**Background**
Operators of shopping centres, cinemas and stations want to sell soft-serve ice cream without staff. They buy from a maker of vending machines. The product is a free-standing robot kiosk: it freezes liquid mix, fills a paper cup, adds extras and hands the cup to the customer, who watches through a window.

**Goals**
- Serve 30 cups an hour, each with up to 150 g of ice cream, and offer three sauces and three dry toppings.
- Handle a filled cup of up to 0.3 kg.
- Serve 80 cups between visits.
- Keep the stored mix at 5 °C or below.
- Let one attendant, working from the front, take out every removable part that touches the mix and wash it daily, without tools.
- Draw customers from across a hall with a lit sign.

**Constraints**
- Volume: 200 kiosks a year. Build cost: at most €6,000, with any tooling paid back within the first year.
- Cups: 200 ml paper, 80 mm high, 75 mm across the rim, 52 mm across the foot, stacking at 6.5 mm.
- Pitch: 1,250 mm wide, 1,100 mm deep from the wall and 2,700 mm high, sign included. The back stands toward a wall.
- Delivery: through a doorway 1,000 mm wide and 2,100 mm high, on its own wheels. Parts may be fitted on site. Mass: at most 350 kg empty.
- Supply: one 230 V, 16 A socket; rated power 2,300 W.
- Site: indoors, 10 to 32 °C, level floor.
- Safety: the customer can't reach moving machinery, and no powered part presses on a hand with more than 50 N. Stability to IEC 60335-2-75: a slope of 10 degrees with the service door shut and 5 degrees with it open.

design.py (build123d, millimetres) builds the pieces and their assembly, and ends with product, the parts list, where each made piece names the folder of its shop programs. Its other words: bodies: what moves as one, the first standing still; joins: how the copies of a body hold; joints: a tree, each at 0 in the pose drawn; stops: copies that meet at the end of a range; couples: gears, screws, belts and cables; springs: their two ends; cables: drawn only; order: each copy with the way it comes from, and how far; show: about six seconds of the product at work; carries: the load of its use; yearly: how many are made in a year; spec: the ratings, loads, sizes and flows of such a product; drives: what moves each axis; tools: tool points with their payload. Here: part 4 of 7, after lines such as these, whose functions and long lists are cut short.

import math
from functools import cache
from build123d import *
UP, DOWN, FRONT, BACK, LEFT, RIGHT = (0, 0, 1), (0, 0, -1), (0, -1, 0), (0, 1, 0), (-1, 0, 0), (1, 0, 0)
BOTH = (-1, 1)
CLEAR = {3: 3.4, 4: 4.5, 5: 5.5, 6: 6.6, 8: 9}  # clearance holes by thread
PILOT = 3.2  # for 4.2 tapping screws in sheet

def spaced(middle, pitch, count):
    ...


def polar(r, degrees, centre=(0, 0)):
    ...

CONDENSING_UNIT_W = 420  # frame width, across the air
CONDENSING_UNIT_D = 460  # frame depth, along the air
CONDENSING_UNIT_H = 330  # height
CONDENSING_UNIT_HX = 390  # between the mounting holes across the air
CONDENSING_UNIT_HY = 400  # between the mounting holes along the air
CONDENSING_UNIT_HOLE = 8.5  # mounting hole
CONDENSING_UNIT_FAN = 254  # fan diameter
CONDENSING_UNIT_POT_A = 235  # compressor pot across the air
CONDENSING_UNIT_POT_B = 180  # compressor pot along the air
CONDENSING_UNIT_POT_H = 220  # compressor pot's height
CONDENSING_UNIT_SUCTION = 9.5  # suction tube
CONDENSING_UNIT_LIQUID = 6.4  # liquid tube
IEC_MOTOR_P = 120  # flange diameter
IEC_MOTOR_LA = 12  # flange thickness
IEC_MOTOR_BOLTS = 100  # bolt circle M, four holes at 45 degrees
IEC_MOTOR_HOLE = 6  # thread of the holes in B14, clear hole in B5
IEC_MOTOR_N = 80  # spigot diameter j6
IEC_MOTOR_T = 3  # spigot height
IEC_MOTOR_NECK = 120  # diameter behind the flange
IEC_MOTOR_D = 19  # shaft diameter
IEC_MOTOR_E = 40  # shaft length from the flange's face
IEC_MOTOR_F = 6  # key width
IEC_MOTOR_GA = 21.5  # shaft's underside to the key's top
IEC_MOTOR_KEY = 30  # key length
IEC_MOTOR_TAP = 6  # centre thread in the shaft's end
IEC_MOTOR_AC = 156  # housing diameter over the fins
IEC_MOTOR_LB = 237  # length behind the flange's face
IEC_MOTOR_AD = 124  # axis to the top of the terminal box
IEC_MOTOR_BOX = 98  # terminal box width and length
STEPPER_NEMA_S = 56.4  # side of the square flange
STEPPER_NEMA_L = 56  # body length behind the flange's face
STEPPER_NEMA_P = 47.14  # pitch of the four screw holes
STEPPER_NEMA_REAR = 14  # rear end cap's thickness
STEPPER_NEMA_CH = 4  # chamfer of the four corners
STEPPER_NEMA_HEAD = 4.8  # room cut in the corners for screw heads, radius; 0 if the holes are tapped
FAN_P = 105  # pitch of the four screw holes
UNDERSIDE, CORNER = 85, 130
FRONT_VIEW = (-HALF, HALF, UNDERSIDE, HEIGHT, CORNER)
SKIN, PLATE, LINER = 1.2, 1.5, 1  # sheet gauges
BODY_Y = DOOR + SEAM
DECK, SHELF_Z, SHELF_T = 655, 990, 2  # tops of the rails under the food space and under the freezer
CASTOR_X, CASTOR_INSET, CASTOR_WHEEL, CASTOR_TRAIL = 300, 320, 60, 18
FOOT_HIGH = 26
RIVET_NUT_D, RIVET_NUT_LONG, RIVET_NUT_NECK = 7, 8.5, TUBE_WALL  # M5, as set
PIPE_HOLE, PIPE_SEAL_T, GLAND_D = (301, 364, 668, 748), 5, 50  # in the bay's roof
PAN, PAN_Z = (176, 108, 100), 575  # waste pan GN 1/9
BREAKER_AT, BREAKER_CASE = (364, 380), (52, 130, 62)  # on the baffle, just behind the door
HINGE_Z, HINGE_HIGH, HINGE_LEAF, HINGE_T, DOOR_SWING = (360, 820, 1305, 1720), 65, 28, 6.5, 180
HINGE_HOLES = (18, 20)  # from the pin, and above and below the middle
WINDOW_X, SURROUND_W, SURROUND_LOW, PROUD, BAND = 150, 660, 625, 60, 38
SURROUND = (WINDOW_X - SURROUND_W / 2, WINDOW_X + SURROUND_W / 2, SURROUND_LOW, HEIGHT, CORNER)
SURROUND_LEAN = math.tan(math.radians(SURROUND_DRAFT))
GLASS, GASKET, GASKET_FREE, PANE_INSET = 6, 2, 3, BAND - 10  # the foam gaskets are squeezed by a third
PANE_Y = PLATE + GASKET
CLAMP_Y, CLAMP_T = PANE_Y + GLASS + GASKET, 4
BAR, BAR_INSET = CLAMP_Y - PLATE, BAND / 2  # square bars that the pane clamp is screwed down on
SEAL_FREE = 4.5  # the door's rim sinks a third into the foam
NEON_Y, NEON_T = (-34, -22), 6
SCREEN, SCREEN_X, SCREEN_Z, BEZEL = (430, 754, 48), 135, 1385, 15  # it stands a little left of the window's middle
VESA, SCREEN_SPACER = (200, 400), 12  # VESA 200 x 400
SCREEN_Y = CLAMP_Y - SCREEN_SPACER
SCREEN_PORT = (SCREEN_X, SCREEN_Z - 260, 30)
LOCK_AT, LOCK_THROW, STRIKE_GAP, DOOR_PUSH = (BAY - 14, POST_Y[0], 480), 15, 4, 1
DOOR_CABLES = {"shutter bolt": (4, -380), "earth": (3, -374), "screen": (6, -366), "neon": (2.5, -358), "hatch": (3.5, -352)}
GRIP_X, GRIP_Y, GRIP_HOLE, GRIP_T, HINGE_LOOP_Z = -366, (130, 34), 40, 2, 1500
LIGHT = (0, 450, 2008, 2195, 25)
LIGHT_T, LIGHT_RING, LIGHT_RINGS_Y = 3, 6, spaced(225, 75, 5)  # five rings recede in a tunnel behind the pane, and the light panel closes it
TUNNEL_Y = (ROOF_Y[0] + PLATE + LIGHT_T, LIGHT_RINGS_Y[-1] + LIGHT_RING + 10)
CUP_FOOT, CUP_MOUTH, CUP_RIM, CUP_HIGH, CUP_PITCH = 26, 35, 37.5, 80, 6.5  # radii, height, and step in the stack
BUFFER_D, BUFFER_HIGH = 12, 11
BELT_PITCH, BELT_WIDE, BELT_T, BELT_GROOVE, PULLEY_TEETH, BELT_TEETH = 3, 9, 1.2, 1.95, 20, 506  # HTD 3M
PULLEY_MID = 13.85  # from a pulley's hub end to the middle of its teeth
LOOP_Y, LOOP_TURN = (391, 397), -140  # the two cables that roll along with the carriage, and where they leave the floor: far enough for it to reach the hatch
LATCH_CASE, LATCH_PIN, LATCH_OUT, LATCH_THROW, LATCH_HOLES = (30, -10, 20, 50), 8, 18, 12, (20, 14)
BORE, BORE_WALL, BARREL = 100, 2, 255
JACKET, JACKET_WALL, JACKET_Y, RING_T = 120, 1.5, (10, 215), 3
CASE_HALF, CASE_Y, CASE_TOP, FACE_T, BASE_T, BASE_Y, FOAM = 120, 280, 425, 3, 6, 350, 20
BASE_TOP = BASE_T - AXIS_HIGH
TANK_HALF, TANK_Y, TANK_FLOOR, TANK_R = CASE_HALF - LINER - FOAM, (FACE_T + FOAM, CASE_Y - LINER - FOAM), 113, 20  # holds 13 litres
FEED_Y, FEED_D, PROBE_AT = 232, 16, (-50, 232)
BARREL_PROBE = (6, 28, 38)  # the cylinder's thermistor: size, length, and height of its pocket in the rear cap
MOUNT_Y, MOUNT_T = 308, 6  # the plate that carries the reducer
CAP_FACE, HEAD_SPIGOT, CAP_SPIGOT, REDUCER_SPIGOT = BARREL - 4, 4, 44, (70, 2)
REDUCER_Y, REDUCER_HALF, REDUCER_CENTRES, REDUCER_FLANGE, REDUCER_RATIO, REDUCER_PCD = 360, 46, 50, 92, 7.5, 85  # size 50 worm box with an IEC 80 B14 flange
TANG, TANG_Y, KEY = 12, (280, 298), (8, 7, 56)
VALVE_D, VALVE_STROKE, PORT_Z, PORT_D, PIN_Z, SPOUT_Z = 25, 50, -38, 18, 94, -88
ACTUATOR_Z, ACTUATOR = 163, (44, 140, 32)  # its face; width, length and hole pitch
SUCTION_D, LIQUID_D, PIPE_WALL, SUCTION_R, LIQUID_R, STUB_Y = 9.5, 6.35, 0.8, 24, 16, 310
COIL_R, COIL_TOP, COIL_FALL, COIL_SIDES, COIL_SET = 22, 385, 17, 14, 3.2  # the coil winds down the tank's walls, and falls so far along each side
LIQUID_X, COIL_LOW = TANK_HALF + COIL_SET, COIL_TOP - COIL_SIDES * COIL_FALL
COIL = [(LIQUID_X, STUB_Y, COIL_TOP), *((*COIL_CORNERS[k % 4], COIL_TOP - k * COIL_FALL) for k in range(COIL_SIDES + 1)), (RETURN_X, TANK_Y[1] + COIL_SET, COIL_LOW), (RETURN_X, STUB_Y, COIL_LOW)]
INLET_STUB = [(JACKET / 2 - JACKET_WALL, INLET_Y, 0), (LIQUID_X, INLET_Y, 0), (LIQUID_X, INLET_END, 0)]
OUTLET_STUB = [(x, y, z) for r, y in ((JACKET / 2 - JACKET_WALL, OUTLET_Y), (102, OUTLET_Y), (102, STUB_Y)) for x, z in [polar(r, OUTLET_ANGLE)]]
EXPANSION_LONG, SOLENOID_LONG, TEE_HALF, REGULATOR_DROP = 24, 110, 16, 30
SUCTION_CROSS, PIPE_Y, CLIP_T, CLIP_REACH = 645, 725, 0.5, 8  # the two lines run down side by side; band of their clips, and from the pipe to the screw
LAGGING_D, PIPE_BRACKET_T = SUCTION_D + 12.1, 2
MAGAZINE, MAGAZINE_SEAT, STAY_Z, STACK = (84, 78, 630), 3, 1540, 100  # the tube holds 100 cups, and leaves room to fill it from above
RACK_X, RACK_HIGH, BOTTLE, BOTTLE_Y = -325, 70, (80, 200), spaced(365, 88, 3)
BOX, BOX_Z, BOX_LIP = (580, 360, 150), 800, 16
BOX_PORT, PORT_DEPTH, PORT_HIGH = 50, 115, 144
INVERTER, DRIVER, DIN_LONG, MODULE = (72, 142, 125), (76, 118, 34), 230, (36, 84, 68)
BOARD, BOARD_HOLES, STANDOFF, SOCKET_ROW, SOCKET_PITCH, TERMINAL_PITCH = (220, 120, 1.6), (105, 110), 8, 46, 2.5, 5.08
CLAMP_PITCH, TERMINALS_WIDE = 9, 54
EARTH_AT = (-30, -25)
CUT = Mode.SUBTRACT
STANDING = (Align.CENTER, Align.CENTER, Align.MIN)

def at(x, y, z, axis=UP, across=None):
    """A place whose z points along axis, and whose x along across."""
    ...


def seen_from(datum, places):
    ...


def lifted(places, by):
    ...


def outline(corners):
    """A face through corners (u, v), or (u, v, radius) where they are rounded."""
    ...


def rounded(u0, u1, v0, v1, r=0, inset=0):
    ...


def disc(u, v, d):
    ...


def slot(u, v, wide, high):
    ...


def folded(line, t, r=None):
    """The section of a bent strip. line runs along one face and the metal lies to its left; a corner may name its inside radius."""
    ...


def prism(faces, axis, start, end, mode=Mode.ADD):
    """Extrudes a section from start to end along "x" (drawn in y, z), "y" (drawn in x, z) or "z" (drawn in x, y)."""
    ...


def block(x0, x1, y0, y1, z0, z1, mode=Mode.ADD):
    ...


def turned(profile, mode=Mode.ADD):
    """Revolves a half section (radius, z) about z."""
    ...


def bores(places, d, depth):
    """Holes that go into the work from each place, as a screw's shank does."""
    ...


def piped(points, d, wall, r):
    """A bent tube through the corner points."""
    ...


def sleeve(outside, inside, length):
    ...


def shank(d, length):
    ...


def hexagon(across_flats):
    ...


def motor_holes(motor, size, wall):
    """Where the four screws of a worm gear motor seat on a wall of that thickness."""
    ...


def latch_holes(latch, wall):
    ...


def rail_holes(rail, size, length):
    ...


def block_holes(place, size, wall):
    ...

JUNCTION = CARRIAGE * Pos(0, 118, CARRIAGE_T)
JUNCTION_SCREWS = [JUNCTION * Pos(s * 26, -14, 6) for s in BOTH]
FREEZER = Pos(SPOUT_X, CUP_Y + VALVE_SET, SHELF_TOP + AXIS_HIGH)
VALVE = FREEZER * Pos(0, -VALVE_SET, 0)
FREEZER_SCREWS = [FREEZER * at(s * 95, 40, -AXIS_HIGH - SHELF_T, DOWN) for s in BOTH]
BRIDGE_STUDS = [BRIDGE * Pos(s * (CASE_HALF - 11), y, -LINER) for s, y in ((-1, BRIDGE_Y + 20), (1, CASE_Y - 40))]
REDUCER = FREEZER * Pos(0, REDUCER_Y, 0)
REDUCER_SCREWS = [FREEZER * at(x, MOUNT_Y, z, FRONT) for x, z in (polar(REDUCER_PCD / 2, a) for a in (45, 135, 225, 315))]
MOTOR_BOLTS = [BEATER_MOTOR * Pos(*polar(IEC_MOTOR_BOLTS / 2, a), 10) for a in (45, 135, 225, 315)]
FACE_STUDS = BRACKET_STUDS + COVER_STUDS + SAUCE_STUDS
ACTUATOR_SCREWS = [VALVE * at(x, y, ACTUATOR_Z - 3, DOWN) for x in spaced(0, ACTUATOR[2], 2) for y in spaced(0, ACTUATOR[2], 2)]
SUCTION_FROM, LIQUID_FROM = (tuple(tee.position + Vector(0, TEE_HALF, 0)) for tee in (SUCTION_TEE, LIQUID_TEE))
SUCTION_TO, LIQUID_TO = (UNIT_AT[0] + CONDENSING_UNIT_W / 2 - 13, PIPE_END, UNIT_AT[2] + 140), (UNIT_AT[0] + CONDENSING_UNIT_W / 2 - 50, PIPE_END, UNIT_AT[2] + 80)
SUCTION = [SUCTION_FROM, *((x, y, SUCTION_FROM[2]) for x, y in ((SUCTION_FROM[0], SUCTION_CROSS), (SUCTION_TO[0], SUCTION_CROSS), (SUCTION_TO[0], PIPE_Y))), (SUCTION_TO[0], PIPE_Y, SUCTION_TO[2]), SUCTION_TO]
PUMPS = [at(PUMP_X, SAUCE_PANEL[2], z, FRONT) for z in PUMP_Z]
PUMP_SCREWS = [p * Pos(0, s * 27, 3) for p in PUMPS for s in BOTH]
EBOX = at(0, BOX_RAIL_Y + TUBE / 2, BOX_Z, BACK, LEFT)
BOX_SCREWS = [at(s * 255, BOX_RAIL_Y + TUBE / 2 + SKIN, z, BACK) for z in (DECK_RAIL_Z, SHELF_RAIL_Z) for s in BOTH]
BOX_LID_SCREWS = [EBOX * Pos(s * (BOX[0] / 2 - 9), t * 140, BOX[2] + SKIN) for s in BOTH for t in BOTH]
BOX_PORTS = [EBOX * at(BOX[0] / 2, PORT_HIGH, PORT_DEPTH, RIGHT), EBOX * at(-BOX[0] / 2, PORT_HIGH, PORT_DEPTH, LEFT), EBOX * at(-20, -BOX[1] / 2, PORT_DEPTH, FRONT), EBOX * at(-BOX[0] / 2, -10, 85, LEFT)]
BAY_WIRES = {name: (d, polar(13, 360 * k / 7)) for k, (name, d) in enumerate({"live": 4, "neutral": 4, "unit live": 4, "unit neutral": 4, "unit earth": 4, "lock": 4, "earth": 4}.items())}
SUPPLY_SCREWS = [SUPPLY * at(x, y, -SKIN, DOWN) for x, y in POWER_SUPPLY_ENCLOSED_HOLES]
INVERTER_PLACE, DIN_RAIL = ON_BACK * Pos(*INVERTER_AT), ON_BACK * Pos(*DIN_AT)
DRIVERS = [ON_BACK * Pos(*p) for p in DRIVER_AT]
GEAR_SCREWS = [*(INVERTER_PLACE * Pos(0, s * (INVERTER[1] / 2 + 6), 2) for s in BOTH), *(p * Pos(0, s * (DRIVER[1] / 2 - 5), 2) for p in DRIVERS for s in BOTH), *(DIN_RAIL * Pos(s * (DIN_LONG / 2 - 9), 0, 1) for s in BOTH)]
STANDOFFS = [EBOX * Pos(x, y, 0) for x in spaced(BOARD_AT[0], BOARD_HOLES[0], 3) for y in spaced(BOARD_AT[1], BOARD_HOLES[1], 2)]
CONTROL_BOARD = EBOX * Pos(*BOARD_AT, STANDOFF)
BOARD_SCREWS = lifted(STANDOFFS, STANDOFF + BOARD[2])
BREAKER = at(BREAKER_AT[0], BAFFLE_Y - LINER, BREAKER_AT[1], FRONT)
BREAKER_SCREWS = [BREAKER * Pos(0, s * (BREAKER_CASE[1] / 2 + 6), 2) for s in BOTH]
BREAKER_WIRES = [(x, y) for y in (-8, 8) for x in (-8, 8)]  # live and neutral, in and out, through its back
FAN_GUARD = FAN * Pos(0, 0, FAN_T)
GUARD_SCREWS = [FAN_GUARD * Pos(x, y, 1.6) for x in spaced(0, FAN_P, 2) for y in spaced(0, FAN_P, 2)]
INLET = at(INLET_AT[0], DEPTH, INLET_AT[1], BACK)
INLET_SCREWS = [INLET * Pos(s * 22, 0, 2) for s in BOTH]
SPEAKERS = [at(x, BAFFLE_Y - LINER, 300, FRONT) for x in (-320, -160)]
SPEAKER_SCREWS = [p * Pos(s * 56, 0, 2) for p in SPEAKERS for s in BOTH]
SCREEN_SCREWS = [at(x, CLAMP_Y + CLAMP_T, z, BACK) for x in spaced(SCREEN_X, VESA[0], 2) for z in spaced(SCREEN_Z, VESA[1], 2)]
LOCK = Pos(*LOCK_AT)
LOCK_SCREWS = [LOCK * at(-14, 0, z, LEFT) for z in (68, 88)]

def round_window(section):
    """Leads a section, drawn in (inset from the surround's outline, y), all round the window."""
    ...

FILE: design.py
# ---------------------------------------------------------------- electrical box
def make_electrical_box():
    x, y, z = BOX[0] / 2, BOX[1] / 2, BOX[2]
    with BuildPart() as box:
        prism(folded([(BOX_LIP - x, z), (-x, z), (-x, 0), (x, 0), (x, z), (x - BOX_LIP, z)], SKIN), "y", 2 * SKIN - y, y - 2 * SKIN)
        prism(folded([(-y, z), (-y, 0), (y, 0), (y, z)], SKIN), "x", 2 * SKIN - x, x - 2 * SKIN)
        bores(seen_from(EBOX, BOX_SCREWS), CLEAR[5], SKIN)
        bores(seen_from(EBOX, SUPPLY_SCREWS), CLEAR[4], SKIN)
        bores(seen_from(EBOX, GEAR_SCREWS + BOX_LID_SCREWS), PILOT, 5)
        bores(lifted(seen_from(EBOX, STANDOFFS), SKIN), 4.2, SKIN)
        bores([Pos(*EARTH_AT, SKIN)], 5, SKIN)
        bores(seen_from(EBOX, BOX_PORTS), BOX_PORT, SKIN)
    return box.part


def make_box_lid():
    with BuildPart() as lid:
        prism(rounded(-BOX[0] / 2, BOX[0] / 2, -BOX[1] / 2, BOX[1] / 2, 4), "z", BOX[2], BOX[2] + SKIN)
        prism([slot(x, s * 130, 5, 50) for x in spaced(0, 28, 18) for s in BOTH], "z", BOX[2], BOX[2] + SKIN, CUT)
        bores(seen_from(EBOX, BOX_LID_SCREWS), 4.5, SKIN)
    return lid.part


def make_control_board():
    with BuildPart() as board:
        prism(rounded(-BOARD[0] / 2, BOARD[0] / 2, -BOARD[1] / 2, BOARD[1] / 2), "z", 0, BOARD[2])
        bores(seen_from(CONTROL_BOARD, BOARD_SCREWS), 3.2, BOARD[2])
    return board.part


# ---------------------------------------------------------------- bought: cabinet, door and roof
@cache
def make_castor_stem():
    with BuildPart() as stem:
        turned([(0, 25), (5, 25), (6, 24), (6, 0), (17, 0), (19, -3), (19, -8), (5, -8), (5, -14), (9, -14), (9, -16), (0, -16)])
    return stem.part


@cache
def make_castor_fork():
    axle = (-CASTOR_TRAIL, CASTOR_WHEEL / 2 - UNDERSIDE)
    with BuildPart() as fork:
        turned([(5.05, -8.05), (20, -8.05), (20, -13.95), (5.05, -13.95)])
        prism([outline([(-16, -13), (14, -13), (axle[0] + 8, axle[1] - 9, 7), (axle[0] - 12, axle[1] - 7, 7)])], "x", -16.5, 16.5)
        block(-13.5, 13.5, -50, 50, -90, -13.95, CUT)
        bores([Pos(0, 0, -8)], 10.1, 10)
        prism(disc(*axle, 8), "x", -19, 19)
    return fork.part


@cache
def make_castor_wheel():
    with BuildPart() as wheel:
        r = CASTOR_WHEEL / 2
        turned([(4.05, -13.3), (9, -13.3), (9, -8), (r - 9, -8), (r - 8, -12), (r, -12, 5), (r, 12, 5), (r - 8, 12), (r - 9, 8), (9, 8), (9, 13.3), (4.05, 13.3)])
    return wheel.part


def make_levelling_foot():
    with BuildPart() as foot:
        turned([(0, -FOOT_HIGH), (32, -FOOT_HIGH), (32, 4 - FOOT_HIGH), (10, -8), (10, 0), (0, 0)])
    return foot.part


def make_foot_stud():
    with BuildPart() as stud:
        prism(hexagon(14), "z", 0, 6)
        Cylinder(6, 90, align=STANDING)
    return stud.part


def hinge_leaf(side):
    prism(rounded(*sorted((side * 1.5, side * HINGE_LEAF)), -HINGE_HIGH / 2, HINGE_HIGH / 2, 3), "x", 0, HINGE_T)
    for z in (-HINGE_HOLES[1], HINGE_HOLES[1]):
        with Locations(at(0, side * HINGE_HOLES[0], z, LEFT)):
            CounterSinkHole(2.75, 5.65, HINGE_T, 90)


@cache
def make_body_leaf():
    with BuildPart() as leaf:
        hinge_leaf(1)
        prism(disc(0, 0, 12), "z", -HINGE_HIGH / 2, HINGE_HIGH / 2)
        prism(disc(0, 0, 12.6), "z", -16, 16, CUT)
        prism(disc(0, 0, 6), "z", -16, 16)
    return leaf.part


@cache
def make_door_leaf():
    with BuildPart() as leaf:
        hinge_leaf(-1)
        prism(disc(0, 0, 12.6), "z", -HINGE_HIGH / 2, HINGE_HIGH / 2, CUT)
        prism([disc(0, 0, 12), rounded(0, 4, -8, 0)], "z", -15.95, 15.95)
        prism(disc(0, 0, 6.1), "z", -16, 16, CUT)
    return leaf.part


def band(outer, inner, y0, y1):
    with BuildPart() as ring:
        prism(outer, "y", y0, y1)
        prism(inner, "y", y0, y1, CUT)
    return ring.part


def make_door_seal():
    return band(rounded(*FRONT_VIEW, 0.2), rounded(*FRONT_VIEW, 10.2), BODY_Y - SEAL_FREE, BODY_Y)


@cache
def make_setting_block():
    with BuildPart() as pad:
        Box(40, GLASS + 2, PANE_INSET - BAR_INSET - BAR / 2, align=STANDING)
    return pad.part


@cache
def make_cable_grip():
    r = GRIP_HOLE / 2
    with BuildPart() as grip:
        turned([(0, 4), (r + 3, 4), (r + 3, 0), (r, 0), (r, -GRIP_T), (r + 3, -GRIP_T), (r + 3, -GRIP_T - 2), (0, -GRIP_T - 2)])
        prism([disc(x - GRIP_X, 0, d) for d, x in DOOR_CABLES.values()], "z", -GRIP_T - 2, 4, CUT)
    return grip.part


def make_neon_strip():
    wall = [(BAND + y * SURROUND_LEAN, y) for y in NEON_Y]
    with BuildPart() as strip:
        round_window(outline([*wall, *((inset + NEON_T, y) for inset, y in wall[::-1])]))
    return strip.part


def make_pane():
    with BuildPart() as pane:
        prism(rounded(*SURROUND, PANE_INSET), "y", PANE_Y, PANE_Y + GLASS)
        bores(SCREEN_SCREWS, 16, 20)
        prism(disc(*SCREEN_PORT), "y", PANE_Y, PANE_Y + GLASS, CUT)
    return pane.part


def screen_face(inset):
    return rounded(*spaced(SCREEN_X, SCREEN[0], 2), *spaced(SCREEN_Z, SCREEN[1], 2), 4, inset)


def make_screen_case():
    with BuildPart() as case:
        prism(screen_face(0), "y", SCREEN_Y - SCREEN[2], SCREEN_Y)
        prism(screen_face(BEZEL), "y", SCREEN_Y - SCREEN[2], SCREEN_Y - SCREEN[2] + 5, CUT)
        bores(lifted(SCREEN_SCREWS, -CLAMP_T - SCREEN_SPACER), 6, 14)
    return case.part


def make_screen_glass():
    with BuildPart() as glass:
        prism(screen_face(BEZEL + 1), "y", SCREEN_Y - SCREEN[2] + 1, SCREEN_Y - SCREEN[2] + 5)
    return glass.part


def make_light_panel():
    with BuildPart() as panel:
        prism(rounded(*LIGHT), "y", LIGHT_RINGS_Y[-1] + LIGHT_RING, TUNNEL_Y[1])
    return panel.part


def make_work_light():
    with BuildPart() as strip:
        block(-40, 200, 212, 224, SHELF_Z - 6, SHELF_Z)
    return strip.part


def make_lock_case():
    with BuildPart() as case:
        prism(rounded(-14, 14, -16, 16, 2), "z", 0, 100)
        prism(disc(0, 0, 10.2), "z", 0, 20, CUT)
        prism([disc(0, 0, 16), rounded(-3, 3, 0, 16)], "z", 20, 26 + LOCK_THROW, CUT)  # the release's cable pulls the bolt by a lever, which is left out
        bores(seen_from(LOCK, LOCK_SCREWS), CLEAR[5], 28)
    return case.part


def make_lock_bolt():
    with BuildPart() as bolt:
        turned([(0, -LOCK_THROW), (3, -LOCK_THROW), (5, 3 - LOCK_THROW), (5, 20), (7.8, 20), (7.8, 26), (0, 26)])
    return bolt.part


def make_release_case():
    with BuildPart() as case:
        turned([(2.6, -60), (4, -60), (4, -52), (10.3, -52), (10.3, -16), (11, -15.5), (11, 0), (14, 0), (14, 2), (12, 4), (7.05, 4), (7.05, -26), (9, -26), (9, -26 - LOCK_THROW - 5), (2.6, -26 - LOCK_THROW - 5)])
    return case.part


def make_release_plug():
    with BuildPart() as plug:
        turned([(0, -LOCK_THROW - 31), (8.9, -LOCK_THROW - 31), (8.9, -LOCK_THROW - 26), (7, -LOCK_THROW - 26), (7, 4), (0, 4)])
        block(-1, 1, -4, 4, -16, 4, CUT)  # keyway
    return plug.part


@cache
def make_latch_case():
    wide, near, far, long = LATCH_CASE
    with BuildPart() as case:
        prism(rounded(-wide / 2, wide / 2, near, far, 2), "z", -long, 0)
        prism(disc(0, 0, LATCH_PIN + 0.1), "z", -20, 0, CUT)
        prism(disc(0, 0, 14.2), "z", -26 - LATCH_THROW, -20, CUT)
        bores(latch_holes(Pos(), 0), 4, 8)
    return case.part


@cache
def make_latch_pin():
    r = LATCH_PIN / 2
    with BuildPart() as pin:
        turned([(0, -26), (7, -26), (7, -20), (r, -20), (r, LATCH_OUT - 1), (r - 1, LATCH_OUT), (0, LATCH_OUT)])
    return pin.part


def make_bay_gland():
    r = GLAND_D / 2
    with BuildPart() as gland:
        turned([(0, 2), (r + 3, 2), (r + 3, 0), (r, 0), (r, -LINER), (r + 3, -LINER), (r + 3, -LINER - 2), (0, -LINER - 2)])
        prism([disc(*place, d) for d, place in BAY_WIRES.values()], "z", -LINER - 2, 2, CUT)
    return gland.part


@cache
def pipe_clip(d):
    end = d / 2 + CLIP_REACH
    with BuildPart() as clip:
        prism([disc(0, d / 2 + CLIP_T, d + 2 * CLIP_T), rounded(0, end + 5, 0, 2 * CLIP_T)], "y", -6, 6)
        prism([disc(0, d / 2 + CLIP_T, d), rounded(0, end + 5, CLIP_T, CLIP_T + 0.03)], "y", -6, 6, CUT)
        bores([Pos(end, 0, 2 * CLIP_T)], 4.5, 2 * CLIP_T)
    return clip.part


def make_inlet():
    with BuildPart() as inlet:
        prism(rounded(-28, 28, -15, 15, 5), "z", 0, 2)
        prism(rounded(-15.8, 15.8, -11.8, 11.8, 2), "z", -26, 0)
        prism(rounded(-14.5, 14.5, -10.5, 10.5, 3), "z", -18, 2, CUT)
        prism([rounded(x - 2.5, x + 2.5, y - 1, y + 1) for x, y in ((-6.5, -4), (6.5, -4), (0, 4))], "z", -32, -3)
        bores(seen_from(INLET, INLET_SCREWS), 4.5, 2)
    return inlet.part


def make_inlet_boot():
    with BuildPart() as boot:  # as moulded; it is stretched over the inlet's body
        prism(rounded(-17.3, 17.3, -13.3, 13.3, 3.5), "z", -48, -4)
        prism(rounded(-14.9, 14.9, -11, 11, 2), "z", -46.5, -4, CUT)
        prism(disc(0, -1, 16), "z", -48, -4, CUT)
    return boot.part


@cache
def make_speaker():
    with BuildPart() as speaker:
        prism(rounded(-63, 63, -8, 8, 4), "z", 0, 2)
        prism(rounded(-50, 50, -22, 22, 3), "z", 0, 21)
        prism(slot(0, 0, 70, 32), "z", 18, 21, CUT)
        bores(seen_from(SPEAKERS[0], SPEAKER_SCREWS[:2]), 4.5, 2)
    return speaker.part


def make_waste_pan():
    w, d, deep = PAN
    with BuildPart() as pan:
        prism(rounded(-w / 2, w / 2, -d / 2, d / 2, 22), "z", 0, 0.8)
        prism(rounded(-w / 2, w / 2, -d / 2, d / 2, 22, 10), "z", -deep, 0)
        prism(rounded(-w / 2, w / 2, -d / 2, d / 2, 22, 10.8), "z", 0.8 - deep, 0.8, CUT)
    return pan.part


def guard_rings(first, last):
    return [disc(0, 0, 2 * r + 2) - disc(0, 0, 2 * r - 2) for r in range(first, last + 1, 9)]


def make_condenser():
    with BuildPart() as condenser:
        add(make_condensing_unit_frame())
        prism([Pos(0, CONDENSING_UNIT_H / 2 + 10) * ring for ring in guard_rings(46, 127)], "y", 115 - CONDENSING_UNIT_D / 2, 117 - CONDENSING_UNIT_D / 2)  # fan guard
    return condenser.part


def make_fan_guard():
    with BuildPart() as guard:
        prism([Rot(0, 0, a) * rounded(-FAN_P / math.sqrt(2), FAN_P / math.sqrt(2), -1, 1) for a in (45, 135)], "z", 0, 1.6)
        prism([disc(0, 0, 26), *guard_rings(21, 57)], "z", 0, 1.6)
        prism([disc(x, y, 10) for x in spaced(0, FAN_P, 2) for y in spaced(0, FAN_P, 2)], "z", 0, 1.6)
        bores(seen_from(FAN_GUARD, GUARD_SCREWS), 6, 1.6)
    return guard.part


def make_unit_pipes():
    with BuildPart() as pipes:
        add(make_condensing_unit_pipes())
        add(make_condensing_unit_compressor(), mode=CUT)
    return pipes.part


@cache
def make_rivet_nut():
    with BuildPart() as nut:  # its small head is pulled flush with the tube's wall; the collar that folds behind the wall is left out
        r = RIVET_NUT_D / 2
        turned([(2.8, 0), (r, 0), (r, 0.4 - RIVET_NUT_LONG), (r - 0.4, -RIVET_NUT_LONG), (2.5, -RIVET_NUT_LONG), (2.5, -RIVET_NUT_NECK), (2.8, -RIVET_NUT_NECK)])
    return nut.part


def make_dust_mat():
    with BuildPart() as mat:
        block(-278, 278, 93, 222, UNDERSIDE + SKIN, UNDERSIDE + SKIN + 8)
    return mat.part


# ---------------------------------------------------------------- bought: drives and guides
def rail_section(size, play=0):
    w, h = size[0] / 2 + play, size[1] + play
    half = [(w, 0), (w, 0.55 * h), (w - 1.1, 0.68 * h), (w, 0.81 * h), (w, h)]
    return outline([*half, *((-y, z) for y, z in half[::-1])])


def profile_rail(size, length):
    with BuildPart() as rail:
        prism(rail_section(size), "x", -length / 2, length / 2)
        bores(rail_holes(Pos(), size, length), 3.5, 10)
        bores(lifted(rail_holes(Pos(), size, length), 4.5), 6, 4.5)
    return rail.part


def rail_block(size):
    with BuildPart() as slide:
        prism(rounded(-size[4] / 2, size[4] / 2, size[3] / 4, size[3]), "x", 7 - size[5] / 2, size[5] / 2 - 7)
        prism(rounded(0.5 - size[4] / 2, size[4] / 2 - 0.5, size[3] / 4, size[3] - 0.5, 1), "x", -size[5] / 2, size[5] / 2)  # end caps with wipers
        prism(rail_section(size, 0.03), "x", -size[5], size[5], CUT)
        bores(block_holes(Pos(), size, 0), 3, size[8])
    return slide.part


@cache
def make_buffer():
    with BuildPart() as buffer:
        turned([(0, -6), (2, -6), (2, 0), (BUFFER_D / 2, 0), (BUFFER_D / 2, BUFFER_HIGH, 1), (0, BUFFER_HIGH)])
    return buffer.part


def pulley_od(teeth):
    return round(teeth * BELT_PITCH / math.pi - 0.76, 2)


def toothed_rim(teeth, z):
    r = pulley_od(teeth) / 2
    prism(disc(0, 0, 2 * r), "z", z - 5.15, z + 5.15)
    prism([disc(*polar(r - 0.3, 360 * k / teeth), BELT_GROOVE) for k in range(teeth)], "z", z - 5.15, z + 5.15, CUT)
    for low in (z - 6.35, z + 5.15):
        prism(disc(0, 0, 2 * r + 4), "z", low, low + 1.2)

@cache
def pulley(teeth, bore):
    with BuildPart() as wheel:
        Cylinder(bore / 2 + 4, 7.5, align=STANDING)
        toothed_rim(teeth, PULLEY_MID)
        bores([Pos(0, 0, 21)], bore, 21)
        bores([at(10, 0, 3.75, RIGHT)], 3, 10)
    return wheel.part


def idler_pulley(teeth, z):
    with BuildPart() as wheel:
        toothed_rim(teeth, z)
        bores([Pos(0, 0, z + 10)], 7.05, 20)
    return wheel.part


def idler_axle(z):
    with BuildPart() as axle:
        turned([(2.55, 0), (6, 0), (6, z - 6.45), (3.5, z - 6.45), (3.5, z + 6.45), (5, z + 6.45), (5, z + 7.15), (2.55, z + 7.15)])
    return axle.part


def toothed_belt(centres, teeth, z):
    """The belt's back round pulleys at these centres, anticlockwise; its teeth lie in theirs and aren't drawn"""
    def loop(r):
        points = [Vector(*c) for c in centres]
        outs = [(b - a).normalized().cross(Vector(UP)) for a, b in zip(points, points[1:] + points[:1])]
        edges = []
        for k, (p, out) in enumerate(zip(points, outs)):
            edges += [Edge.make_tangent_arc(p + outs[k - 1] * r, Vector(UP).cross(outs[k - 1]), p + out * r), Edge.make_line(p + out * r, points[(k + 1) % len(points)] + out * r)]
        return Face(Wire(edges))

    with BuildPart() as belt:
        prism(loop(pulley_od(teeth) / 2 + BELT_T), "z", z - BELT_WIDE / 2, z + BELT_WIDE / 2)
        prism(loop(pulley_od(teeth) / 2), "z", z - BELT_WIDE / 2, z + BELT_WIDE / 2, CUT)
    return belt.part


def make_traverse_stepper():
    with BuildPart() as motor:
        add([make_stepper_nema_caps(), make_stepper_nema_stator(), make_stepper_nema_leads()])
        with Locations((0, 1 - STEPPER_NEMA_S / 2, STEPPER_NEMA_REAR * 0.6 - STEPPER_NEMA_L)):
            Box(9, 4, 4)  # grommet of the leads
    return motor.part


def make_lift_stepper():
    with BuildPart() as motor:
        add([make_stepper_screw_caps(), make_stepper_screw_stator()])
    return motor.part


def make_lift_nut():
    with BuildPart() as body:
        turned([(4.05, -5), (5.1, -5), (5.1, -3.5), (11, -3.5), (11, 0), (5.1, 0), (5.1, 10), (4.05, 10)])
        bores([Pos(*polar(8, a), 0) for a in (0, 90, 180, 270)], 3, 3.5)
    return body.part


@cache
def worm_motor(size):
    long, wide, high, end, can, can_long, shaft = size[:7]
    with BuildPart() as motor:
        prism(rounded(end - long, end, -wide / 2, wide / 2, 3), "z", -high, 0)
        prism(disc(0, -high / 2, can), "x", end - long - can_long, end - long)
        prism([disc(0, -high / 2, 0.4 * can), *(rounded(y - 0.25, y + 0.25, -high / 2 - 1.4, -high / 2 + 1.4) for y in spaced(0, 0.66 * can, 2))], "x", end - long - can_long - 4, end - long - can_long)
        Cylinder(0.8 * shaft, 1, align=STANDING)
        bores([Pos(0, 0, 1)], shaft + 0.1, high)
        bores(motor_holes(Pos(), size, 0), size[11], size[12])
    return motor.part


@cache
def worm_shaft(size):
    d, out, flat = size[6:9]
    with BuildPart() as shaft:
        turned([(0, 1.1 - size[2]), (d / 2, 1.1 - size[2]), (d / 2, out - 0.4), (d / 2 - 0.4, out), (0, out)])
        block(flat - d / 2, d, -d, d, 3, out, CUT)
    return shaft.part


@cache
def make_sensor():
    with BuildPart() as sensor:
        block(-5, 20, -4, 4, 0, 6)
        block(12, 20, -4, 4, 0, 8)
        bores([Pos(0, 0, 6)], CLEAR[3], 6)
    return sensor.part


def make_junction_box():
    with BuildPart() as box:
        prism(rounded(-32, 32, -20, -8, 3), "z", 0, 6)
        prism(rounded(-20, 20, -20, 36, 3), "z", 0, 20)
        bores(seen_from(JUNCTION, JUNCTION_SCREWS), CLEAR[4], 6)
    return box.part


def make_loop_clamp():
    with BuildPart() as clamp:
        prism(rounded(-10, 10, LOOP_Y[0] - 6, LOOP_Y[1] + 6, 2), "z", 0, 11)
        prism([disc(y, 6, 5) for y in LOOP_Y], "x", -10, 10, CUT)
    return clamp.part


@cache
def make_insert():
    with BuildPart() as insert:
        turned([(1.5, 0), (2, 0), (2, -4), (1.5, -4)])
    return insert.part


def make_e_clip():
    with BuildPart() as clip:
        prism(disc(0, 0, 11), "z", 0, 0.7)
        prism([disc(0, 0, 5), outline([(1.2, -2.05), (6, -2.6), (6, 2.6), (1.2, 2.05)])], "z", 0, 0.7, CUT)
    return clip.part


def make_cup():
    with BuildPart() as cup:
        turned([(0, 0), (CUP_FOOT, 0), (CUP_MOUTH - 0.3, CUP_HIGH - 3), (CUP_RIM, CUP_HIGH - 3), (CUP_RIM, CUP_HIGH), (CUP_MOUTH - 0.6, CUP_HIGH), (CUP_FOOT - 0.5, 0.6), (0, 0.6)])
    return cup.part


# ---------------------------------------------------------------- bought: freezer
def make_foam():
    with BuildPart() as foam:
        prism(rounded(LINER - CASE_HALF, CASE_HALF - LINER, FACE_T, CASE_Y - LINER, 1), "z", BASE_TOP, CASE_TOP)
        prism(rounded(-TANK_HALF, TANK_HALF, *TANK_Y, TANK_R), "z", TANK_FLOOR, CASE_TOP, CUT)
        prism(disc(0, 0, BORE + 2 * BORE_WALL), "y", 0, BARREL + 8, CUT)
        prism(disc(0, 0, JACKET), "y", *JACKET_Y, CUT)
        prism([disc(0, 0, 50)], "y", BARREL, CASE_Y, CUT)
        bores([Pos(0, FEED_Y, TANK_FLOOR)], FEED_D, TANK_FLOOR)
        bores(seen_from(FREEZER, FACE_STUDS), 12, FACE_T + 2)
        bores(seen_from(FREEZER, FREEZER_SCREWS), 6, 10)  # the threads are plugged while it is poured
        bores(seen_from(FREEZER, BRIDGE_STUDS), 12, 2)
        prism([disc(0, BARREL_PROBE[2], BARREL_PROBE[0] + 1)], "y", BARREL, CASE_Y, CUT)  # kept open for the thermistor
        bores([at(0, CASE_Y, BARREL_PROBE[2], BACK)], 13, LINER + 2)
        for points, d, r in ((COIL, LIQUID_D, COIL_R), (INLET_STUB, LIQUID_D, LIQUID_R), (OUTLET_STUB, SUCTION_D, SUCTION_R)):
            with BuildLine() as path:
                FilletPolyline(*points, radius=r)
            with BuildSketch(Plane(path.line @ 0, z_dir=path.line % 0)):
                Circle(d / 2 + 0.3)
            sweep(path=path.line, mode=CUT)
    return foam.part


@cache
def make_face_stud():
    with BuildPart() as stud:
        turned([(0, -2), (6, -2), (6, 0), (2.5, 0), (2.5, 11.5), (2, 12), (0, 12)])
    return stud.part


def make_mix_probe():
    with BuildPart() as probe:  # it hangs from above, so that the tank has no hole under the mix but the feed
        turned([(0, 14), (4, 14), (4, 0), (7, 0), (7, -4), (4, -4), (4, -260), (12, -260, 4), (12, -284, 4), (4, -284), (4, -300), (0, -300)])
    return probe.part


@cache
def make_thumb_nut(d=5, wide=20):
    with BuildPart() as nut:
        turned([(d / 2, 0), (0.35 * wide, 0), (0.35 * wide, 1), (wide / 2, 1), (wide / 2, d), (d / 2, d)])
        prism([disc(*polar(wide / 2 + 0.3, 20 * k), 1.6) for k in range(18)], "z", 1, d, CUT)
    return nut.part


def make_reducer_case():
    with BuildPart() as case:
        prism(rounded(-60, 60, -60, 60, 22), "y", -27, 27)
        prism(disc(0, 0, 100), "y", -REDUCER_HALF, REDUCER_HALF)
        prism(disc(0, 0, REDUCER_SPIGOT[0]), "y", -REDUCER_HALF - REDUCER_SPIGOT[1], 0)
        prism(disc(0, REDUCER_CENTRES, 62), "x", -REDUCER_FLANGE, 62)
        prism(disc(0, REDUCER_CENTRES, IEC_MOTOR_P), "x", -REDUCER_FLANGE, 10 - REDUCER_FLANGE)
        prism([rounded(x - 1.5, x + 1.5, -27, 27) for x in spaced(0, 14, 7)], "z", 60, 86)  # cooling ribs
        prism(disc(0, REDUCER_CENTRES, IEC_MOTOR_N + 0.03), "x", -REDUCER_FLANGE, 4 - REDUCER_FLANGE, CUT)
        prism(disc(0, REDUCER_CENTRES, 26), "x", -REDUCER_FLANGE, 0, CUT)
        prism(disc(0, REDUCER_CENTRES, 30.1), "x", 4.95 - REDUCER_FLANGE, 141.05 - REDUCER_FLANGE, CUT)
        prism(disc(0, 0, 40.1), "y", -REDUCER_HALF - REDUCER_SPIGOT[1], REDUCER_HALF, CUT)
        prism(disc(0, 0, 82), "y", -14.1, 14.1, CUT)
        bores(seen_from(REDUCER, MOTOR_BOLTS), CLEAR[6], 10)
        bores(lifted(seen_from(REDUCER, REDUCER_SCREWS), -MOUNT_T), 8, 14)
    return case.part


def make_reducer_wheel():
    with BuildPart() as wheel:
        turned([(12.5, -REDUCER_HALF), (20, -REDUCER_HALF), (20, -14), (39, -14), (39, 14), (20, 14), (20, REDUCER_HALF), (12.5, REDUCER_HALF)])
        block(0, 15.8, -KEY[0] / 2, KEY[0] / 2, -REDUCER_HALF, REDUCER_HALF, CUT)
    return wheel.part


def make_reducer_worm():
    with BuildPart() as worm:
        turned([(9.5, 5), (15, 5), (15, 50), (10.5, 50), (10.5, 130), (15, 130), (15, 141), (0, 141), (0, 42), (9.5, 42)])
        block(-3, 3, 0, 12.3, 5, 42, CUT)
    return worm.part


def make_drive_key():
    with BuildPart() as key:
        prism(slot(0, REDUCER_Y, KEY[0], KEY[2]), "x", 8.5, 8.5 + KEY[1])
    return key.part


def make_circlip():
    with BuildPart() as clip:
        prism([disc(-0.8, 0, 29.5), rounded(11, 16.5, -5.5, 5.5, 2)], "z", 0, 1.2)
        prism([disc(0, 0, 23.9), rounded(0, 20, -0.8, 0.8), disc(14.2, 3, 2), disc(14.2, -3, 2)], "z", 0, 1.2, CUT)
    return clip.part


def make_shaft_seal():
    with BuildPart() as seal:  # stretched over the beater's shaft, it comes out with it for washing; its lip runs on the rear cap's face
        turned([(9.65, -6), (13.2, -6), (13.9, -2.6), (11.8, -2.4), (14.6, -0.3), (14.2, 0.2), (9.65, -2.4)])
    return seal.part


def make_star_knob():
    with BuildPart() as knob:
        add([make_star_knob_knob(), make_star_knob_insert()])
    return knob.part


def make_actuator_case():
    half, long = ACTUATOR[0] / 2, ACTUATOR[1]
    with BuildPart() as case:
        prism(rounded(-half, half, -half, half, 5), "z", ACTUATOR_Z, ACTUATOR_Z + long)
        prism(disc(0, 0, 12.1), "z", ACTUATOR_Z, ACTUATOR_Z + 30, CUT)
        prism(rounded(-9.05, 9.05, -9.05, 9.05), "z", ACTUATOR_Z + 30, ACTUATOR_Z + 40 + VALVE_STROKE, CUT)
        bores(lifted(seen_from(VALVE, ACTUATOR_SCREWS), -3), 4, 10)
    return case.part


def make_actuator_rod():
    with BuildPart() as rod:
        prism(disc(0, 0, 12), "z", PIN_Z - 9, ACTUATOR_Z + 30)
        block(-9, 9, -9, 9, ACTUATOR_Z + 30, ACTUATOR_Z + 40)
        bores([at(10, 0, PIN_Z, RIGHT)], 5.1, 20)
    return rod.part


def make_lagging():
    return piped([Vector(SUCTION_FROM) + Vector(0, 14, 0), *SUCTION[1:-1], Vector(SUCTION_TO) + Vector(0, 10, 0)], LAGGING_D, 6, SUCTION_R)


@cache
def make_expansion_valve():
    with BuildPart() as valve:
        turned([(3.25, -9), (4.5, -9), (4.5, 2), (9, 2), (9, 22), (4.5, 22), (4.5, 33), (3.25, 33), (3.25, 24), (1.5, 24), (1.5, 0), (3.25, 0)])
        prism(disc(0, 12, 12), "y", -26, -6)
        prism(disc(0, 12, 36), "y", -34, -26)  # diaphragm head
    return valve.part


@cache
def make_solenoid_valve():
    half, side = SOLENOID_LONG / 2, CASE_HALF - LIQUID_X
    with BuildPart() as valve:
        prism(disc(0, 0, LIQUID_D), "z", -half, half)
        prism(rounded(-side, side, -9, 9, 2), "z", -18, 18)
        prism(disc(0, 0, 30), "y", -50, -9)  # coil
        prism(disc(0, 0, LIQUID_D - 2 * PIPE_WALL), "z", -half, half, CUT)
        bores([at(side, 0, z, RIGHT) for z in (-12, 12)], 4, 8)
    return valve.part


def tube_sockets(mouths):
    """Brazing sockets that meet at the origin: the way that each points, its tube, and how far out its stop lies."""
    for way, d, stop in mouths:
        with Locations(at(0, 0, 0, way)):
            Cylinder(d / 2 + 1, stop + 8, align=STANDING)
    for way, d, stop in mouths:
        bores([at(*(Vector(way) * (stop + 8)), way)], d + 0.1, 8)
        bores([at(*(Vector(way) * stop), way)], d - 2 * PIPE_WALL + 0.2, stop + 2)


def tee(run):
    with BuildPart() as fitting:
        tube_sockets([(FRONT, run, TEE_HALF), (BACK, run, TEE_HALF), (UP, LIQUID_D, TEE_HALF)])
    return fitting.part


def make_pressure_regulator():
    with BuildPart() as regulator:
        turned([(0, -12), (9, -12), (9, 12), (15, 16), (15, 80), (9, 84), (9, 100), (0, 100)])
        tube_sockets([(FRONT, LIQUID_D, TEE_HALF), (DOWN, LIQUID_D, REGULATOR_DROP)])
    return regulator.part


# ---------------------------------------------------------------- bought: dispensers
def make_cup_stack():
    rims = [p for k in range(STACK) for z in [k * CUP_PITCH] for p in ((CUP_MOUTH - 0.3, z), (CUP_RIM, z), (CUP_RIM, z + 3), (CUP_MOUTH - 0.3, z + 3))]
    top = rims[-1][1]
    with BuildPart() as stack:
        turned([(0, 3 - CUP_HIGH), (CUP_FOOT, 3 - CUP_HIGH), *rims, (CUP_FOOT - 0.5, top - CUP_HIGH), (0, top - CUP_HIGH)])
    return stack.part


@cache
def thumb_screw(length, d=5):
    with BuildPart() as screw:
        shank(d, length)
        turned([(0, 0), (d, 0), (d, 3), (2 * d, 3), (2 * d, 8), (0, 8)])
        prism([disc(*polar(2 * d + 0.3, 20 * k), 1.6) for k in range(18)], "z", 3, 8, CUT)
    return screw.part


@cache
def make_pump():
    with BuildPart() as pump:
        prism(slot(0, 0, 20, 62), "z", 0, 3)
        turned([(0, -55), (16, -55), (16, 0), (22, 0), (22, 24), (3.05, 24), (3.05, 22), (19, 22), (19, 4), (3.05, 4), (3.05, -6), (0, -6)])
        prism([disc(s * 11, 13, 5) for s in BOTH], "x", 16.5, 34)  # hose barbs
        prism(disc(0, 0, 6.1), "z", -6, 4, CUT)
        bores(seen_from(PUMPS[0], PUMP_SCREWS[:2]), CLEAR[3], 3)
    return pump.part


@cache
def make_pump_rotor():
    with BuildPart() as rotor:
        turned([(0, -5.9), (3, -5.9), (3, 4.1), (16, 4.1), (16, 7), (3, 7), (3, 24), (0, 24)])
        prism([disc(*polar(11, 120 * k), 10) for k in range(3)], "z", 7, 19)
    return rotor.part


@cache
def make_bottle():
    r, high = BOTTLE[0] / 2, BOTTLE[1]
    with BuildPart() as bottle:
        turned([(0, 0), (r, 0, 6), (r, high - 30, 16), (17, high - 14), (17, high), (4, high), (4, high - 2), (15.5, high - 2), (15.5, high - 15), (r - 1.2, high - 31, 15), (r - 1.2, 1.2, 5), (0, 1.2)])
    return bottle.part


def make_stop_button():
    with BuildPart() as button:
        turned([(0, -40), (10.3, -40), (10.3, -12), (11, -11.5), (11, 0), (15, 0), (15, 10), (9, 10), (9, 16), (20, 16), (20, 28, 8), (0, 28)])
    return button.part


def make_wash_button():
    with BuildPart() as button:
        turned([(0, -40), (10.3, -40), (10.3, -12), (11, -11.5), (11, 0), (15, 0), (15, 10), (11, 10), (11, 12, 1), (0, 12)])
    return button.part


@cache
def make_ring_nut():
    return sleeve(29, 22, 8)


# ---------------------------------------------------------------- bought: electrics
def make_earth_stud():
    with BuildPart() as stud:
        turned([(0, 0), (2.5, 0), (2.5, 11.4), (1.9, 12), (0, 12)])
    return stud.part


@cache
def make_earth_tag():
    with BuildPart() as tag:
        prism([disc(0, 0, 10), rounded(0, 18, -2.5, 2.5)], "z", 0, 0.8)
        prism(disc(0, 2.8, 5.6), "x", 9, 18)
        bores([Pos(0, 0, 0.8)], 5.3, 0.8)
    return tag.part


def make_inverter():
    w, h, deep = INVERTER
    with BuildPart() as inverter:
        prism(rounded(-12, 12, -h / 2 - 12, h / 2 + 12, 3), "z", 0, 2)
        prism(rounded(-w / 2, w / 2, -h / 2, h / 2, 3), "z", 0, deep)
        prism([rounded(x - 2, x + 2, 6, 40) for x in spaced(0, 8, 8)], "y", -h / 2, h / 2, CUT)  # heat sink
        block(-24, 24, 10, 60, deep - 2, deep, CUT)  # keypad
        block(-w / 2 + 4, w / 2 - 4, -h / 2, 18 - h / 2, deep - 40, deep, CUT)  # terminals
        bores(seen_from(INVERTER_PLACE, GEAR_SCREWS[:2]), 4.5, 2)
    return inverter.part


@cache
def make_stepper_driver():
    w, h, deep = DRIVER
    with BuildPart() as driver:
        block(-w / 2, w / 2, -h / 2, h / 2, 0, 2)
        block(-w / 2, w / 2 - 10, 11 - h / 2, h / 2 - 11, 0, deep)
        block(w / 2 - 10, w / 2, -40, 40, 0, 20)  # terminals
        bores(seen_from(DRIVERS[0], GEAR_SCREWS[2:4]), 4.5, 2)
    return driver.part


def make_din_rail():
    with BuildPart() as rail:  # top-hat rail 35 x 7.5, EN 60715
        prism(outline([(-17.5, 7.5), (-17.5, 6.5), (-13.5, 6.5), (-13.5, 0), (13.5, 0), (13.5, 6.5), (17.5, 6.5), (17.5, 7.5), (12.5, 7.5), (12.5, 1), (-12.5, 1), (-12.5, 7.5)]), "x", -DIN_LONG / 2, DIN_LONG / 2)
        bores(seen_from(DIN_RAIL, GEAR_SCREWS[6:]), 4.5, 1)
    return rail.part


@cache
def din_module(wide, deep):
    h = MODULE[1] / 2
    with BuildPart() as module:
        prism(outline([(-h, -4), (-16.8, -4), (-16.8, -1), (-17.5, -1), (-17.5, 0), (17.5, 0), (17.5, -1), (16.8, -1), (16.8, -4), (h, -4), (h, deep - 24), (22.5, deep - 24), (22.5, deep), (-22.5, deep), (-22.5, deep - 24), (-h, deep - 24)]), "x", -wide / 2, wide / 2)
        bores([Pos(x, s * 33, deep - 24) for x in spaced(0, CLAMP_PITCH, wide // CLAMP_PITCH) for s in BOTH], 6, 6)
    return module.part


def make_breaker():
    wide, high, deep = BREAKER_CASE
    with BuildPart() as breaker:
        prism(rounded(-8, 8, -high / 2 - 12, high / 2 + 12, 3), "z", 0, 2)
        prism(rounded(-wide / 2, wide / 2, -high / 2, high / 2, 6), "z", 0, deep)
        block(-18, 18, -22.5, 22.5, deep, deep + 6)
        block(-14, 14, -4, 2, deep + 6, deep + 15)  # lever
        bores([at(x, y, 0, DOWN) for x, y in BREAKER_WIRES], 6, 8)
        bores(seen_from(BREAKER, BREAKER_SCREWS), 4.5, 2)
    return breaker.part


def condensing_unit_helper(points, d):
    with BuildPart() as pipe:
        with BuildLine() as path:
            FilletPolyline(*points, radius=12)
        with BuildSketch(Plane(path.line @ 0, z_dir=path.line % 0)):
            Circle(d / 2)
        sweep(path=path.line)
    return pipe.part


def make_condensing_unit_frame():
    low = (Align.CENTER, Align.MIN, Align.MIN)
    front, mid = -CONDENSING_UNIT_D / 2, CONDENSING_UNIT_H / 2 + 10  # the air inlet; the fan's height
    with BuildPart() as frame:
        with Locations((0, front, 18)):  # a folded tray on two feet
            Box(CONDENSING_UNIT_W - 60, CONDENSING_UNIT_D, 2, align=low)
        with Locations((CONDENSING_UNIT_W / 2 - 31, front, 0), (31 - CONDENSING_UNIT_W / 2, front, 0)):
            Box(2, CONDENSING_UNIT_D, 20, align=low)
        with Locations((CONDENSING_UNIT_W / 2 - 16, front, 0), (16 - CONDENSING_UNIT_W / 2, front, 0)):
            Box(32, CONDENSING_UNIT_D, 2, align=low)
        with GridLocations(CONDENSING_UNIT_HX, CONDENSING_UNIT_HY, 2, 2):
            Cylinder(CONDENSING_UNIT_HOLE / 2, 10, mode=Mode.SUBTRACT)
        with Locations((0, front + 8, 20)):  # the condenser's fins
            Box(CONDENSING_UNIT_W - 80, 60, CONDENSING_UNIT_H - 20, align=low)
        with Locations((0, front + 8, mid)):
            with GridLocations(6, 1, int((CONDENSING_UNIT_W - 90) / 6), 1):
                Box(3, 8, CONDENSING_UNIT_H - 30, mode=Mode.SUBTRACT)
        with Locations(*[Location((s * (CONDENSING_UNIT_W / 2 - 40), front + y, z), (90, 0, 0)) for s in (-1, 1) for y in (24, 52) for z in range(55, int(CONDENSING_UNIT_H) - 20, 50)]):
            Torus(12.5, 4.7)  # the tube's return bends
        with Locations((0, front + 68, 20)):  # the fan's shroud
            Box(CONDENSING_UNIT_W - 80, 20, CONDENSING_UNIT_H - 20, align=low)
        with Locations((0, front + 68, 21.5)):
            Box(CONDENSING_UNIT_W - 83, 18.5, CONDENSING_UNIT_H - 23, align=low, mode=Mode.SUBTRACT)
        with Locations(Location((0, front + 100.5, mid), (90, 0, 0))):
            Cylinder(CONDENSING_UNIT_FAN / 2 + 5.5, 28)
            Cylinder(CONDENSING_UNIT_FAN / 2 + 4, 32, mode=Mode.SUBTRACT)
        with Locations(Location((0, front + 116, mid), (0, 45, 0)), Location((0, front + 116, mid), (0, -45, 0))):  # the motor's bracket
            Box(CONDENSING_UNIT_FAN + 10, 3, 14)
        with Locations(Location((0, front + 137, mid), (90, 0, 0))):  # the fan's motor and shaft
            Cylinder(38, 45)
        with Locations(Location((0, front + 102, mid), (90, 0, 0))):
            Cylinder(3, 30)
    return frame.part


def make_condensing_unit_fan():
    with BuildPart() as fan:
        with PolarLocations(0, 5):
            with Locations(Location((CONDENSING_UNIT_FAN / 4 + 8, 0, 0), (32, 0, 0))):
                Box(CONDENSING_UNIT_FAN / 2 - 16, CONDENSING_UNIT_FAN * 0.2, 1.5)
        Cylinder(CONDENSING_UNIT_FAN / 2, 40, mode=Mode.INTERSECT)
        Cylinder(24, 22)
        Cylinder(3.1, 60, mode=Mode.SUBTRACT)
    return Part() + Location((0, 100 - CONDENSING_UNIT_D / 2, CONDENSING_UNIT_H / 2 + 10), (90, 0, 0)) * fan.part


def make_condensing_unit_compressor():
    with BuildPart() as compressor:
        y = 172 - CONDENSING_UNIT_D / 2 + CONDENSING_UNIT_POT_B / 2
        with BuildSketch(Plane((0, y, 36))):
            Ellipse(CONDENSING_UNIT_POT_A / 2, CONDENSING_UNIT_POT_B / 2)
        extrude(amount=CONDENSING_UNIT_POT_H)
        fillet(compressor.edges().group_by(Axis.Z)[0] + compressor.edges().group_by(Axis.Z)[-1], 0.18 * CONDENSING_UNIT_POT_B)
        with BuildSketch(Plane((0, y, 36 + 0.4 * CONDENSING_UNIT_POT_H))):  # the weld between the two shells
            Ellipse(CONDENSING_UNIT_POT_A / 2 + 3, CONDENSING_UNIT_POT_B / 2 + 3)
        extrude(amount=5)
        with Locations((0, y, 34.5)):  # the foot plate on four rubber feet
            Box(CONDENSING_UNIT_POT_A - 10, CONDENSING_UNIT_POT_B - 10, 3)
        with Locations((0, y, 29)):
            with GridLocations(CONDENSING_UNIT_POT_A - 32, CONDENSING_UNIT_POT_B - 32, 2, 2):
                Cylinder(10, 18)
        with Locations((0, y + CONDENSING_UNIT_POT_B / 2 + 6, 36 + 0.62 * CONDENSING_UNIT_POT_H)):  # the terminal box
            Box(62, 40, 56)
        fillet(compressor.faces().sort_by(Axis.Y)[-1].edges(), 4)
    return compressor.part


def make_condensing_unit_pipes():
    side, pot, back = CONDENSING_UNIT_W / 2 - 13, 172 - CONDENSING_UNIT_D / 2 + CONDENSING_UNIT_POT_B / 2, CONDENSING_UNIT_D / 2
    with BuildPart() as pipes:
        add(condensing_unit_helper([(-CONDENSING_UNIT_POT_A / 2, pot, 130), (-side, pot, 130), (-side, 38 - CONDENSING_UNIT_D / 2, 130), (40 - CONDENSING_UNIT_W / 2, 38 - CONDENSING_UNIT_D / 2, 130)], CONDENSING_UNIT_LIQUID))  # hot gas to the condenser
        add(condensing_unit_helper([(40 - CONDENSING_UNIT_W / 2, 38 - CONDENSING_UNIT_D / 2, 80), (-side, 38 - CONDENSING_UNIT_D / 2, 80), (-side, back - 50, 80), (side - 37, back - 50, 80), (side - 37, back, 80)],
                                   CONDENSING_UNIT_LIQUID))  # liquid out, through the drier and across to the suction side
        with Locations(Location((-side, pot - 20, 80), (90, 0, 0))):
            Cylinder(10, 90)
        add(condensing_unit_helper([(CONDENSING_UNIT_POT_A / 2, pot, 140), (side, pot, 140), (side, back, 140)], CONDENSING_UNIT_SUCTION))  # suction in
    return pipes.part


def make_iec_motor_housing():
    front, back = -0.19 * IEC_MOTOR_AC - IEC_MOTOR_LA, -IEC_MOTOR_LB + 0.4 * IEC_MOTOR_AC  # the finned part
    with BuildPart() as housing:
        with BuildSketch(Plane.XY.offset(front)):
            Circle(IEC_MOTOR_AC * 0.44)
            with PolarLocations(IEC_MOTOR_AC * 0.45, 36):
                Rectangle(IEC_MOTOR_AC * 0.1, IEC_MOTOR_AC * 0.018)
            Circle(IEC_MOTOR_AC / 2, mode=Mode.INTERSECT)
        extrude(amount=back - front)
        with Locations((0, 0, front)):
            Cylinder(IEC_MOTOR_AC * 0.48, IEC_MOTOR_AC * 0.12, align=(Align.CENTER, Align.CENTER, Align.MAX))  # front shield
            Cylinder(IEC_MOTOR_NECK / 2, -front, align=(Align.CENTER, Align.CENTER, Align.MIN))
        with Locations((0, 0, -IEC_MOTOR_LA / 2)):
            Cylinder(IEC_MOTOR_P / 2, IEC_MOTOR_LA)
        with Locations((0, 0, IEC_MOTOR_T / 2)):
            Cylinder(IEC_MOTOR_N / 2, IEC_MOTOR_T)
        with PolarLocations(IEC_MOTOR_BOLTS / 2, 4, 45):
            Cylinder(IEC_MOTOR_HOLE / 2, 2 * IEC_MOTOR_LA, mode=Mode.SUBTRACT)
        with Locations((0, IEC_MOTOR_AD - 1, front - IEC_MOTOR_BOX * 0.62)):
            Box(IEC_MOTOR_BOX, IEC_MOTOR_AD - IEC_MOTOR_AC * 0.4, IEC_MOTOR_BOX, align=(Align.CENTER, Align.MAX, Align.CENTER))  # terminal box
        with Locations((0, IEC_MOTOR_AD - 4, front - IEC_MOTOR_BOX * 0.62)):
            Box(IEC_MOTOR_BOX + 4, 8, IEC_MOTOR_BOX + 4)  # its lid
            with GridLocations(IEC_MOTOR_BOX - 10, 0.1, 2, 1):
                with Locations((0, 4, IEC_MOTOR_BOX / 2 - 5), (0, 4, 5 - IEC_MOTOR_BOX / 2)):
                    Box(6, 2, 6, mode=Mode.SUBTRACT)  # screws, sunk
        with Locations(Location((IEC_MOTOR_BOX / 2, (IEC_MOTOR_AD + IEC_MOTOR_AC / 2) / 2 - 4, front - IEC_MOTOR_BOX * 0.62), (0, 90, 0))):
            Cylinder(IEC_MOTOR_AD * 0.08, 6)  # cable entry, plugged
        Cylinder(IEC_MOTOR_D / 2 + 0.1, 3 * IEC_MOTOR_LB, mode=Mode.SUBTRACT)
    return housing.part


def make_iec_motor_cowl():
    with BuildPart() as cowl:
        with Locations((0, 0, -IEC_MOTOR_LB)):
            Cylinder(IEC_MOTOR_AC / 2, IEC_MOTOR_AC * 0.4, align=(Align.CENTER, Align.CENTER, Align.MIN))
        fillet(cowl.edges().group_by(Axis.Z)[0], IEC_MOTOR_AC * 0.05)
        with Locations((0, 0, 3 - IEC_MOTOR_LB)):
            Cylinder(IEC_MOTOR_AC * 0.47, IEC_MOTOR_AC, align=(Align.CENTER, Align.CENTER, Align.MIN), mode=Mode.SUBTRACT)
        with BuildSketch(Plane.XY.offset(-IEC_MOTOR_LB)):
            for k in (0.36, 0.3, 0.24, 0.18, 0.12):
                Circle(IEC_MOTOR_AC * (k + 0.018))
                Circle(IEC_MOTOR_AC * (k - 0.018), mode=Mode.SUBTRACT)
            with PolarLocations(0, 3):
                Rectangle(IEC_MOTOR_AC, IEC_MOTOR_AC * 0.04, mode=Mode.SUBTRACT)  # spokes
        extrude(amount=4, mode=Mode.SUBTRACT)  # air grille
    return cowl.part


def make_iec_motor_shaft():
    with BuildPart() as shaft:
        with Locations((0, 0, IEC_MOTOR_E)):
            Cylinder(IEC_MOTOR_D / 2, IEC_MOTOR_E + IEC_MOTOR_LB - 0.1 * IEC_MOTOR_AC, align=(Align.CENTER, Align.CENTER, Align.MAX))
        chamfer(shaft.edges().group_by(Axis.Z)[-1], IEC_MOTOR_D * 0.05)
        with Locations((0, IEC_MOTOR_GA - IEC_MOTOR_D / 2, IEC_MOTOR_E / 2)):
            Box(IEC_MOTOR_F, IEC_MOTOR_D / 2, IEC_MOTOR_KEY, align=(Align.CENTER, Align.MAX, Align.CENTER))  # key
        with Locations((0, 0, IEC_MOTOR_E)):
            Cylinder(IEC_MOTOR_TAP / 2, 4 * IEC_MOTOR_TAP, mode=Mode.SUBTRACT)
        with Locations((0, 0, -IEC_MOTOR_LB + 0.2 * IEC_MOTOR_AC)):
            Cylinder(IEC_MOTOR_AC * 0.1, IEC_MOTOR_AC * 0.16)  # fan
            with PolarLocations(IEC_MOTOR_AC * 0.22, 7):
                Box(IEC_MOTOR_AC * 0.28, 3, IEC_MOTOR_AC * 0.16)
    return shaft.part


def stepper_nema_helper(top, tall):
    """A length of the body behind the flange, with room for the screw heads."""
    with BuildPart() as block:
        with Locations((0, 0, top - tall / 2)):
            Box(STEPPER_NEMA_S, STEPPER_NEMA_S, tall)
        chamfer(block.edges().filter_by(Axis.Z), STEPPER_NEMA_CH)
        if STEPPER_NEMA_HEAD:
            for a in (45, 135, 225, 315):
                with Locations(Location((0, 0, 0), (0, 0, a)) * Location((STEPPER_NEMA_P * 0.7071, 0, top - tall / 2))):
                    Cylinder(STEPPER_NEMA_HEAD, tall, mode=Mode.SUBTRACT)
                    Box(STEPPER_NEMA_S, 2 * STEPPER_NEMA_HEAD, tall, align=(Align.MIN, Align.CENTER, Align.CENTER), mode=Mode.SUBTRACT)
    return block.part
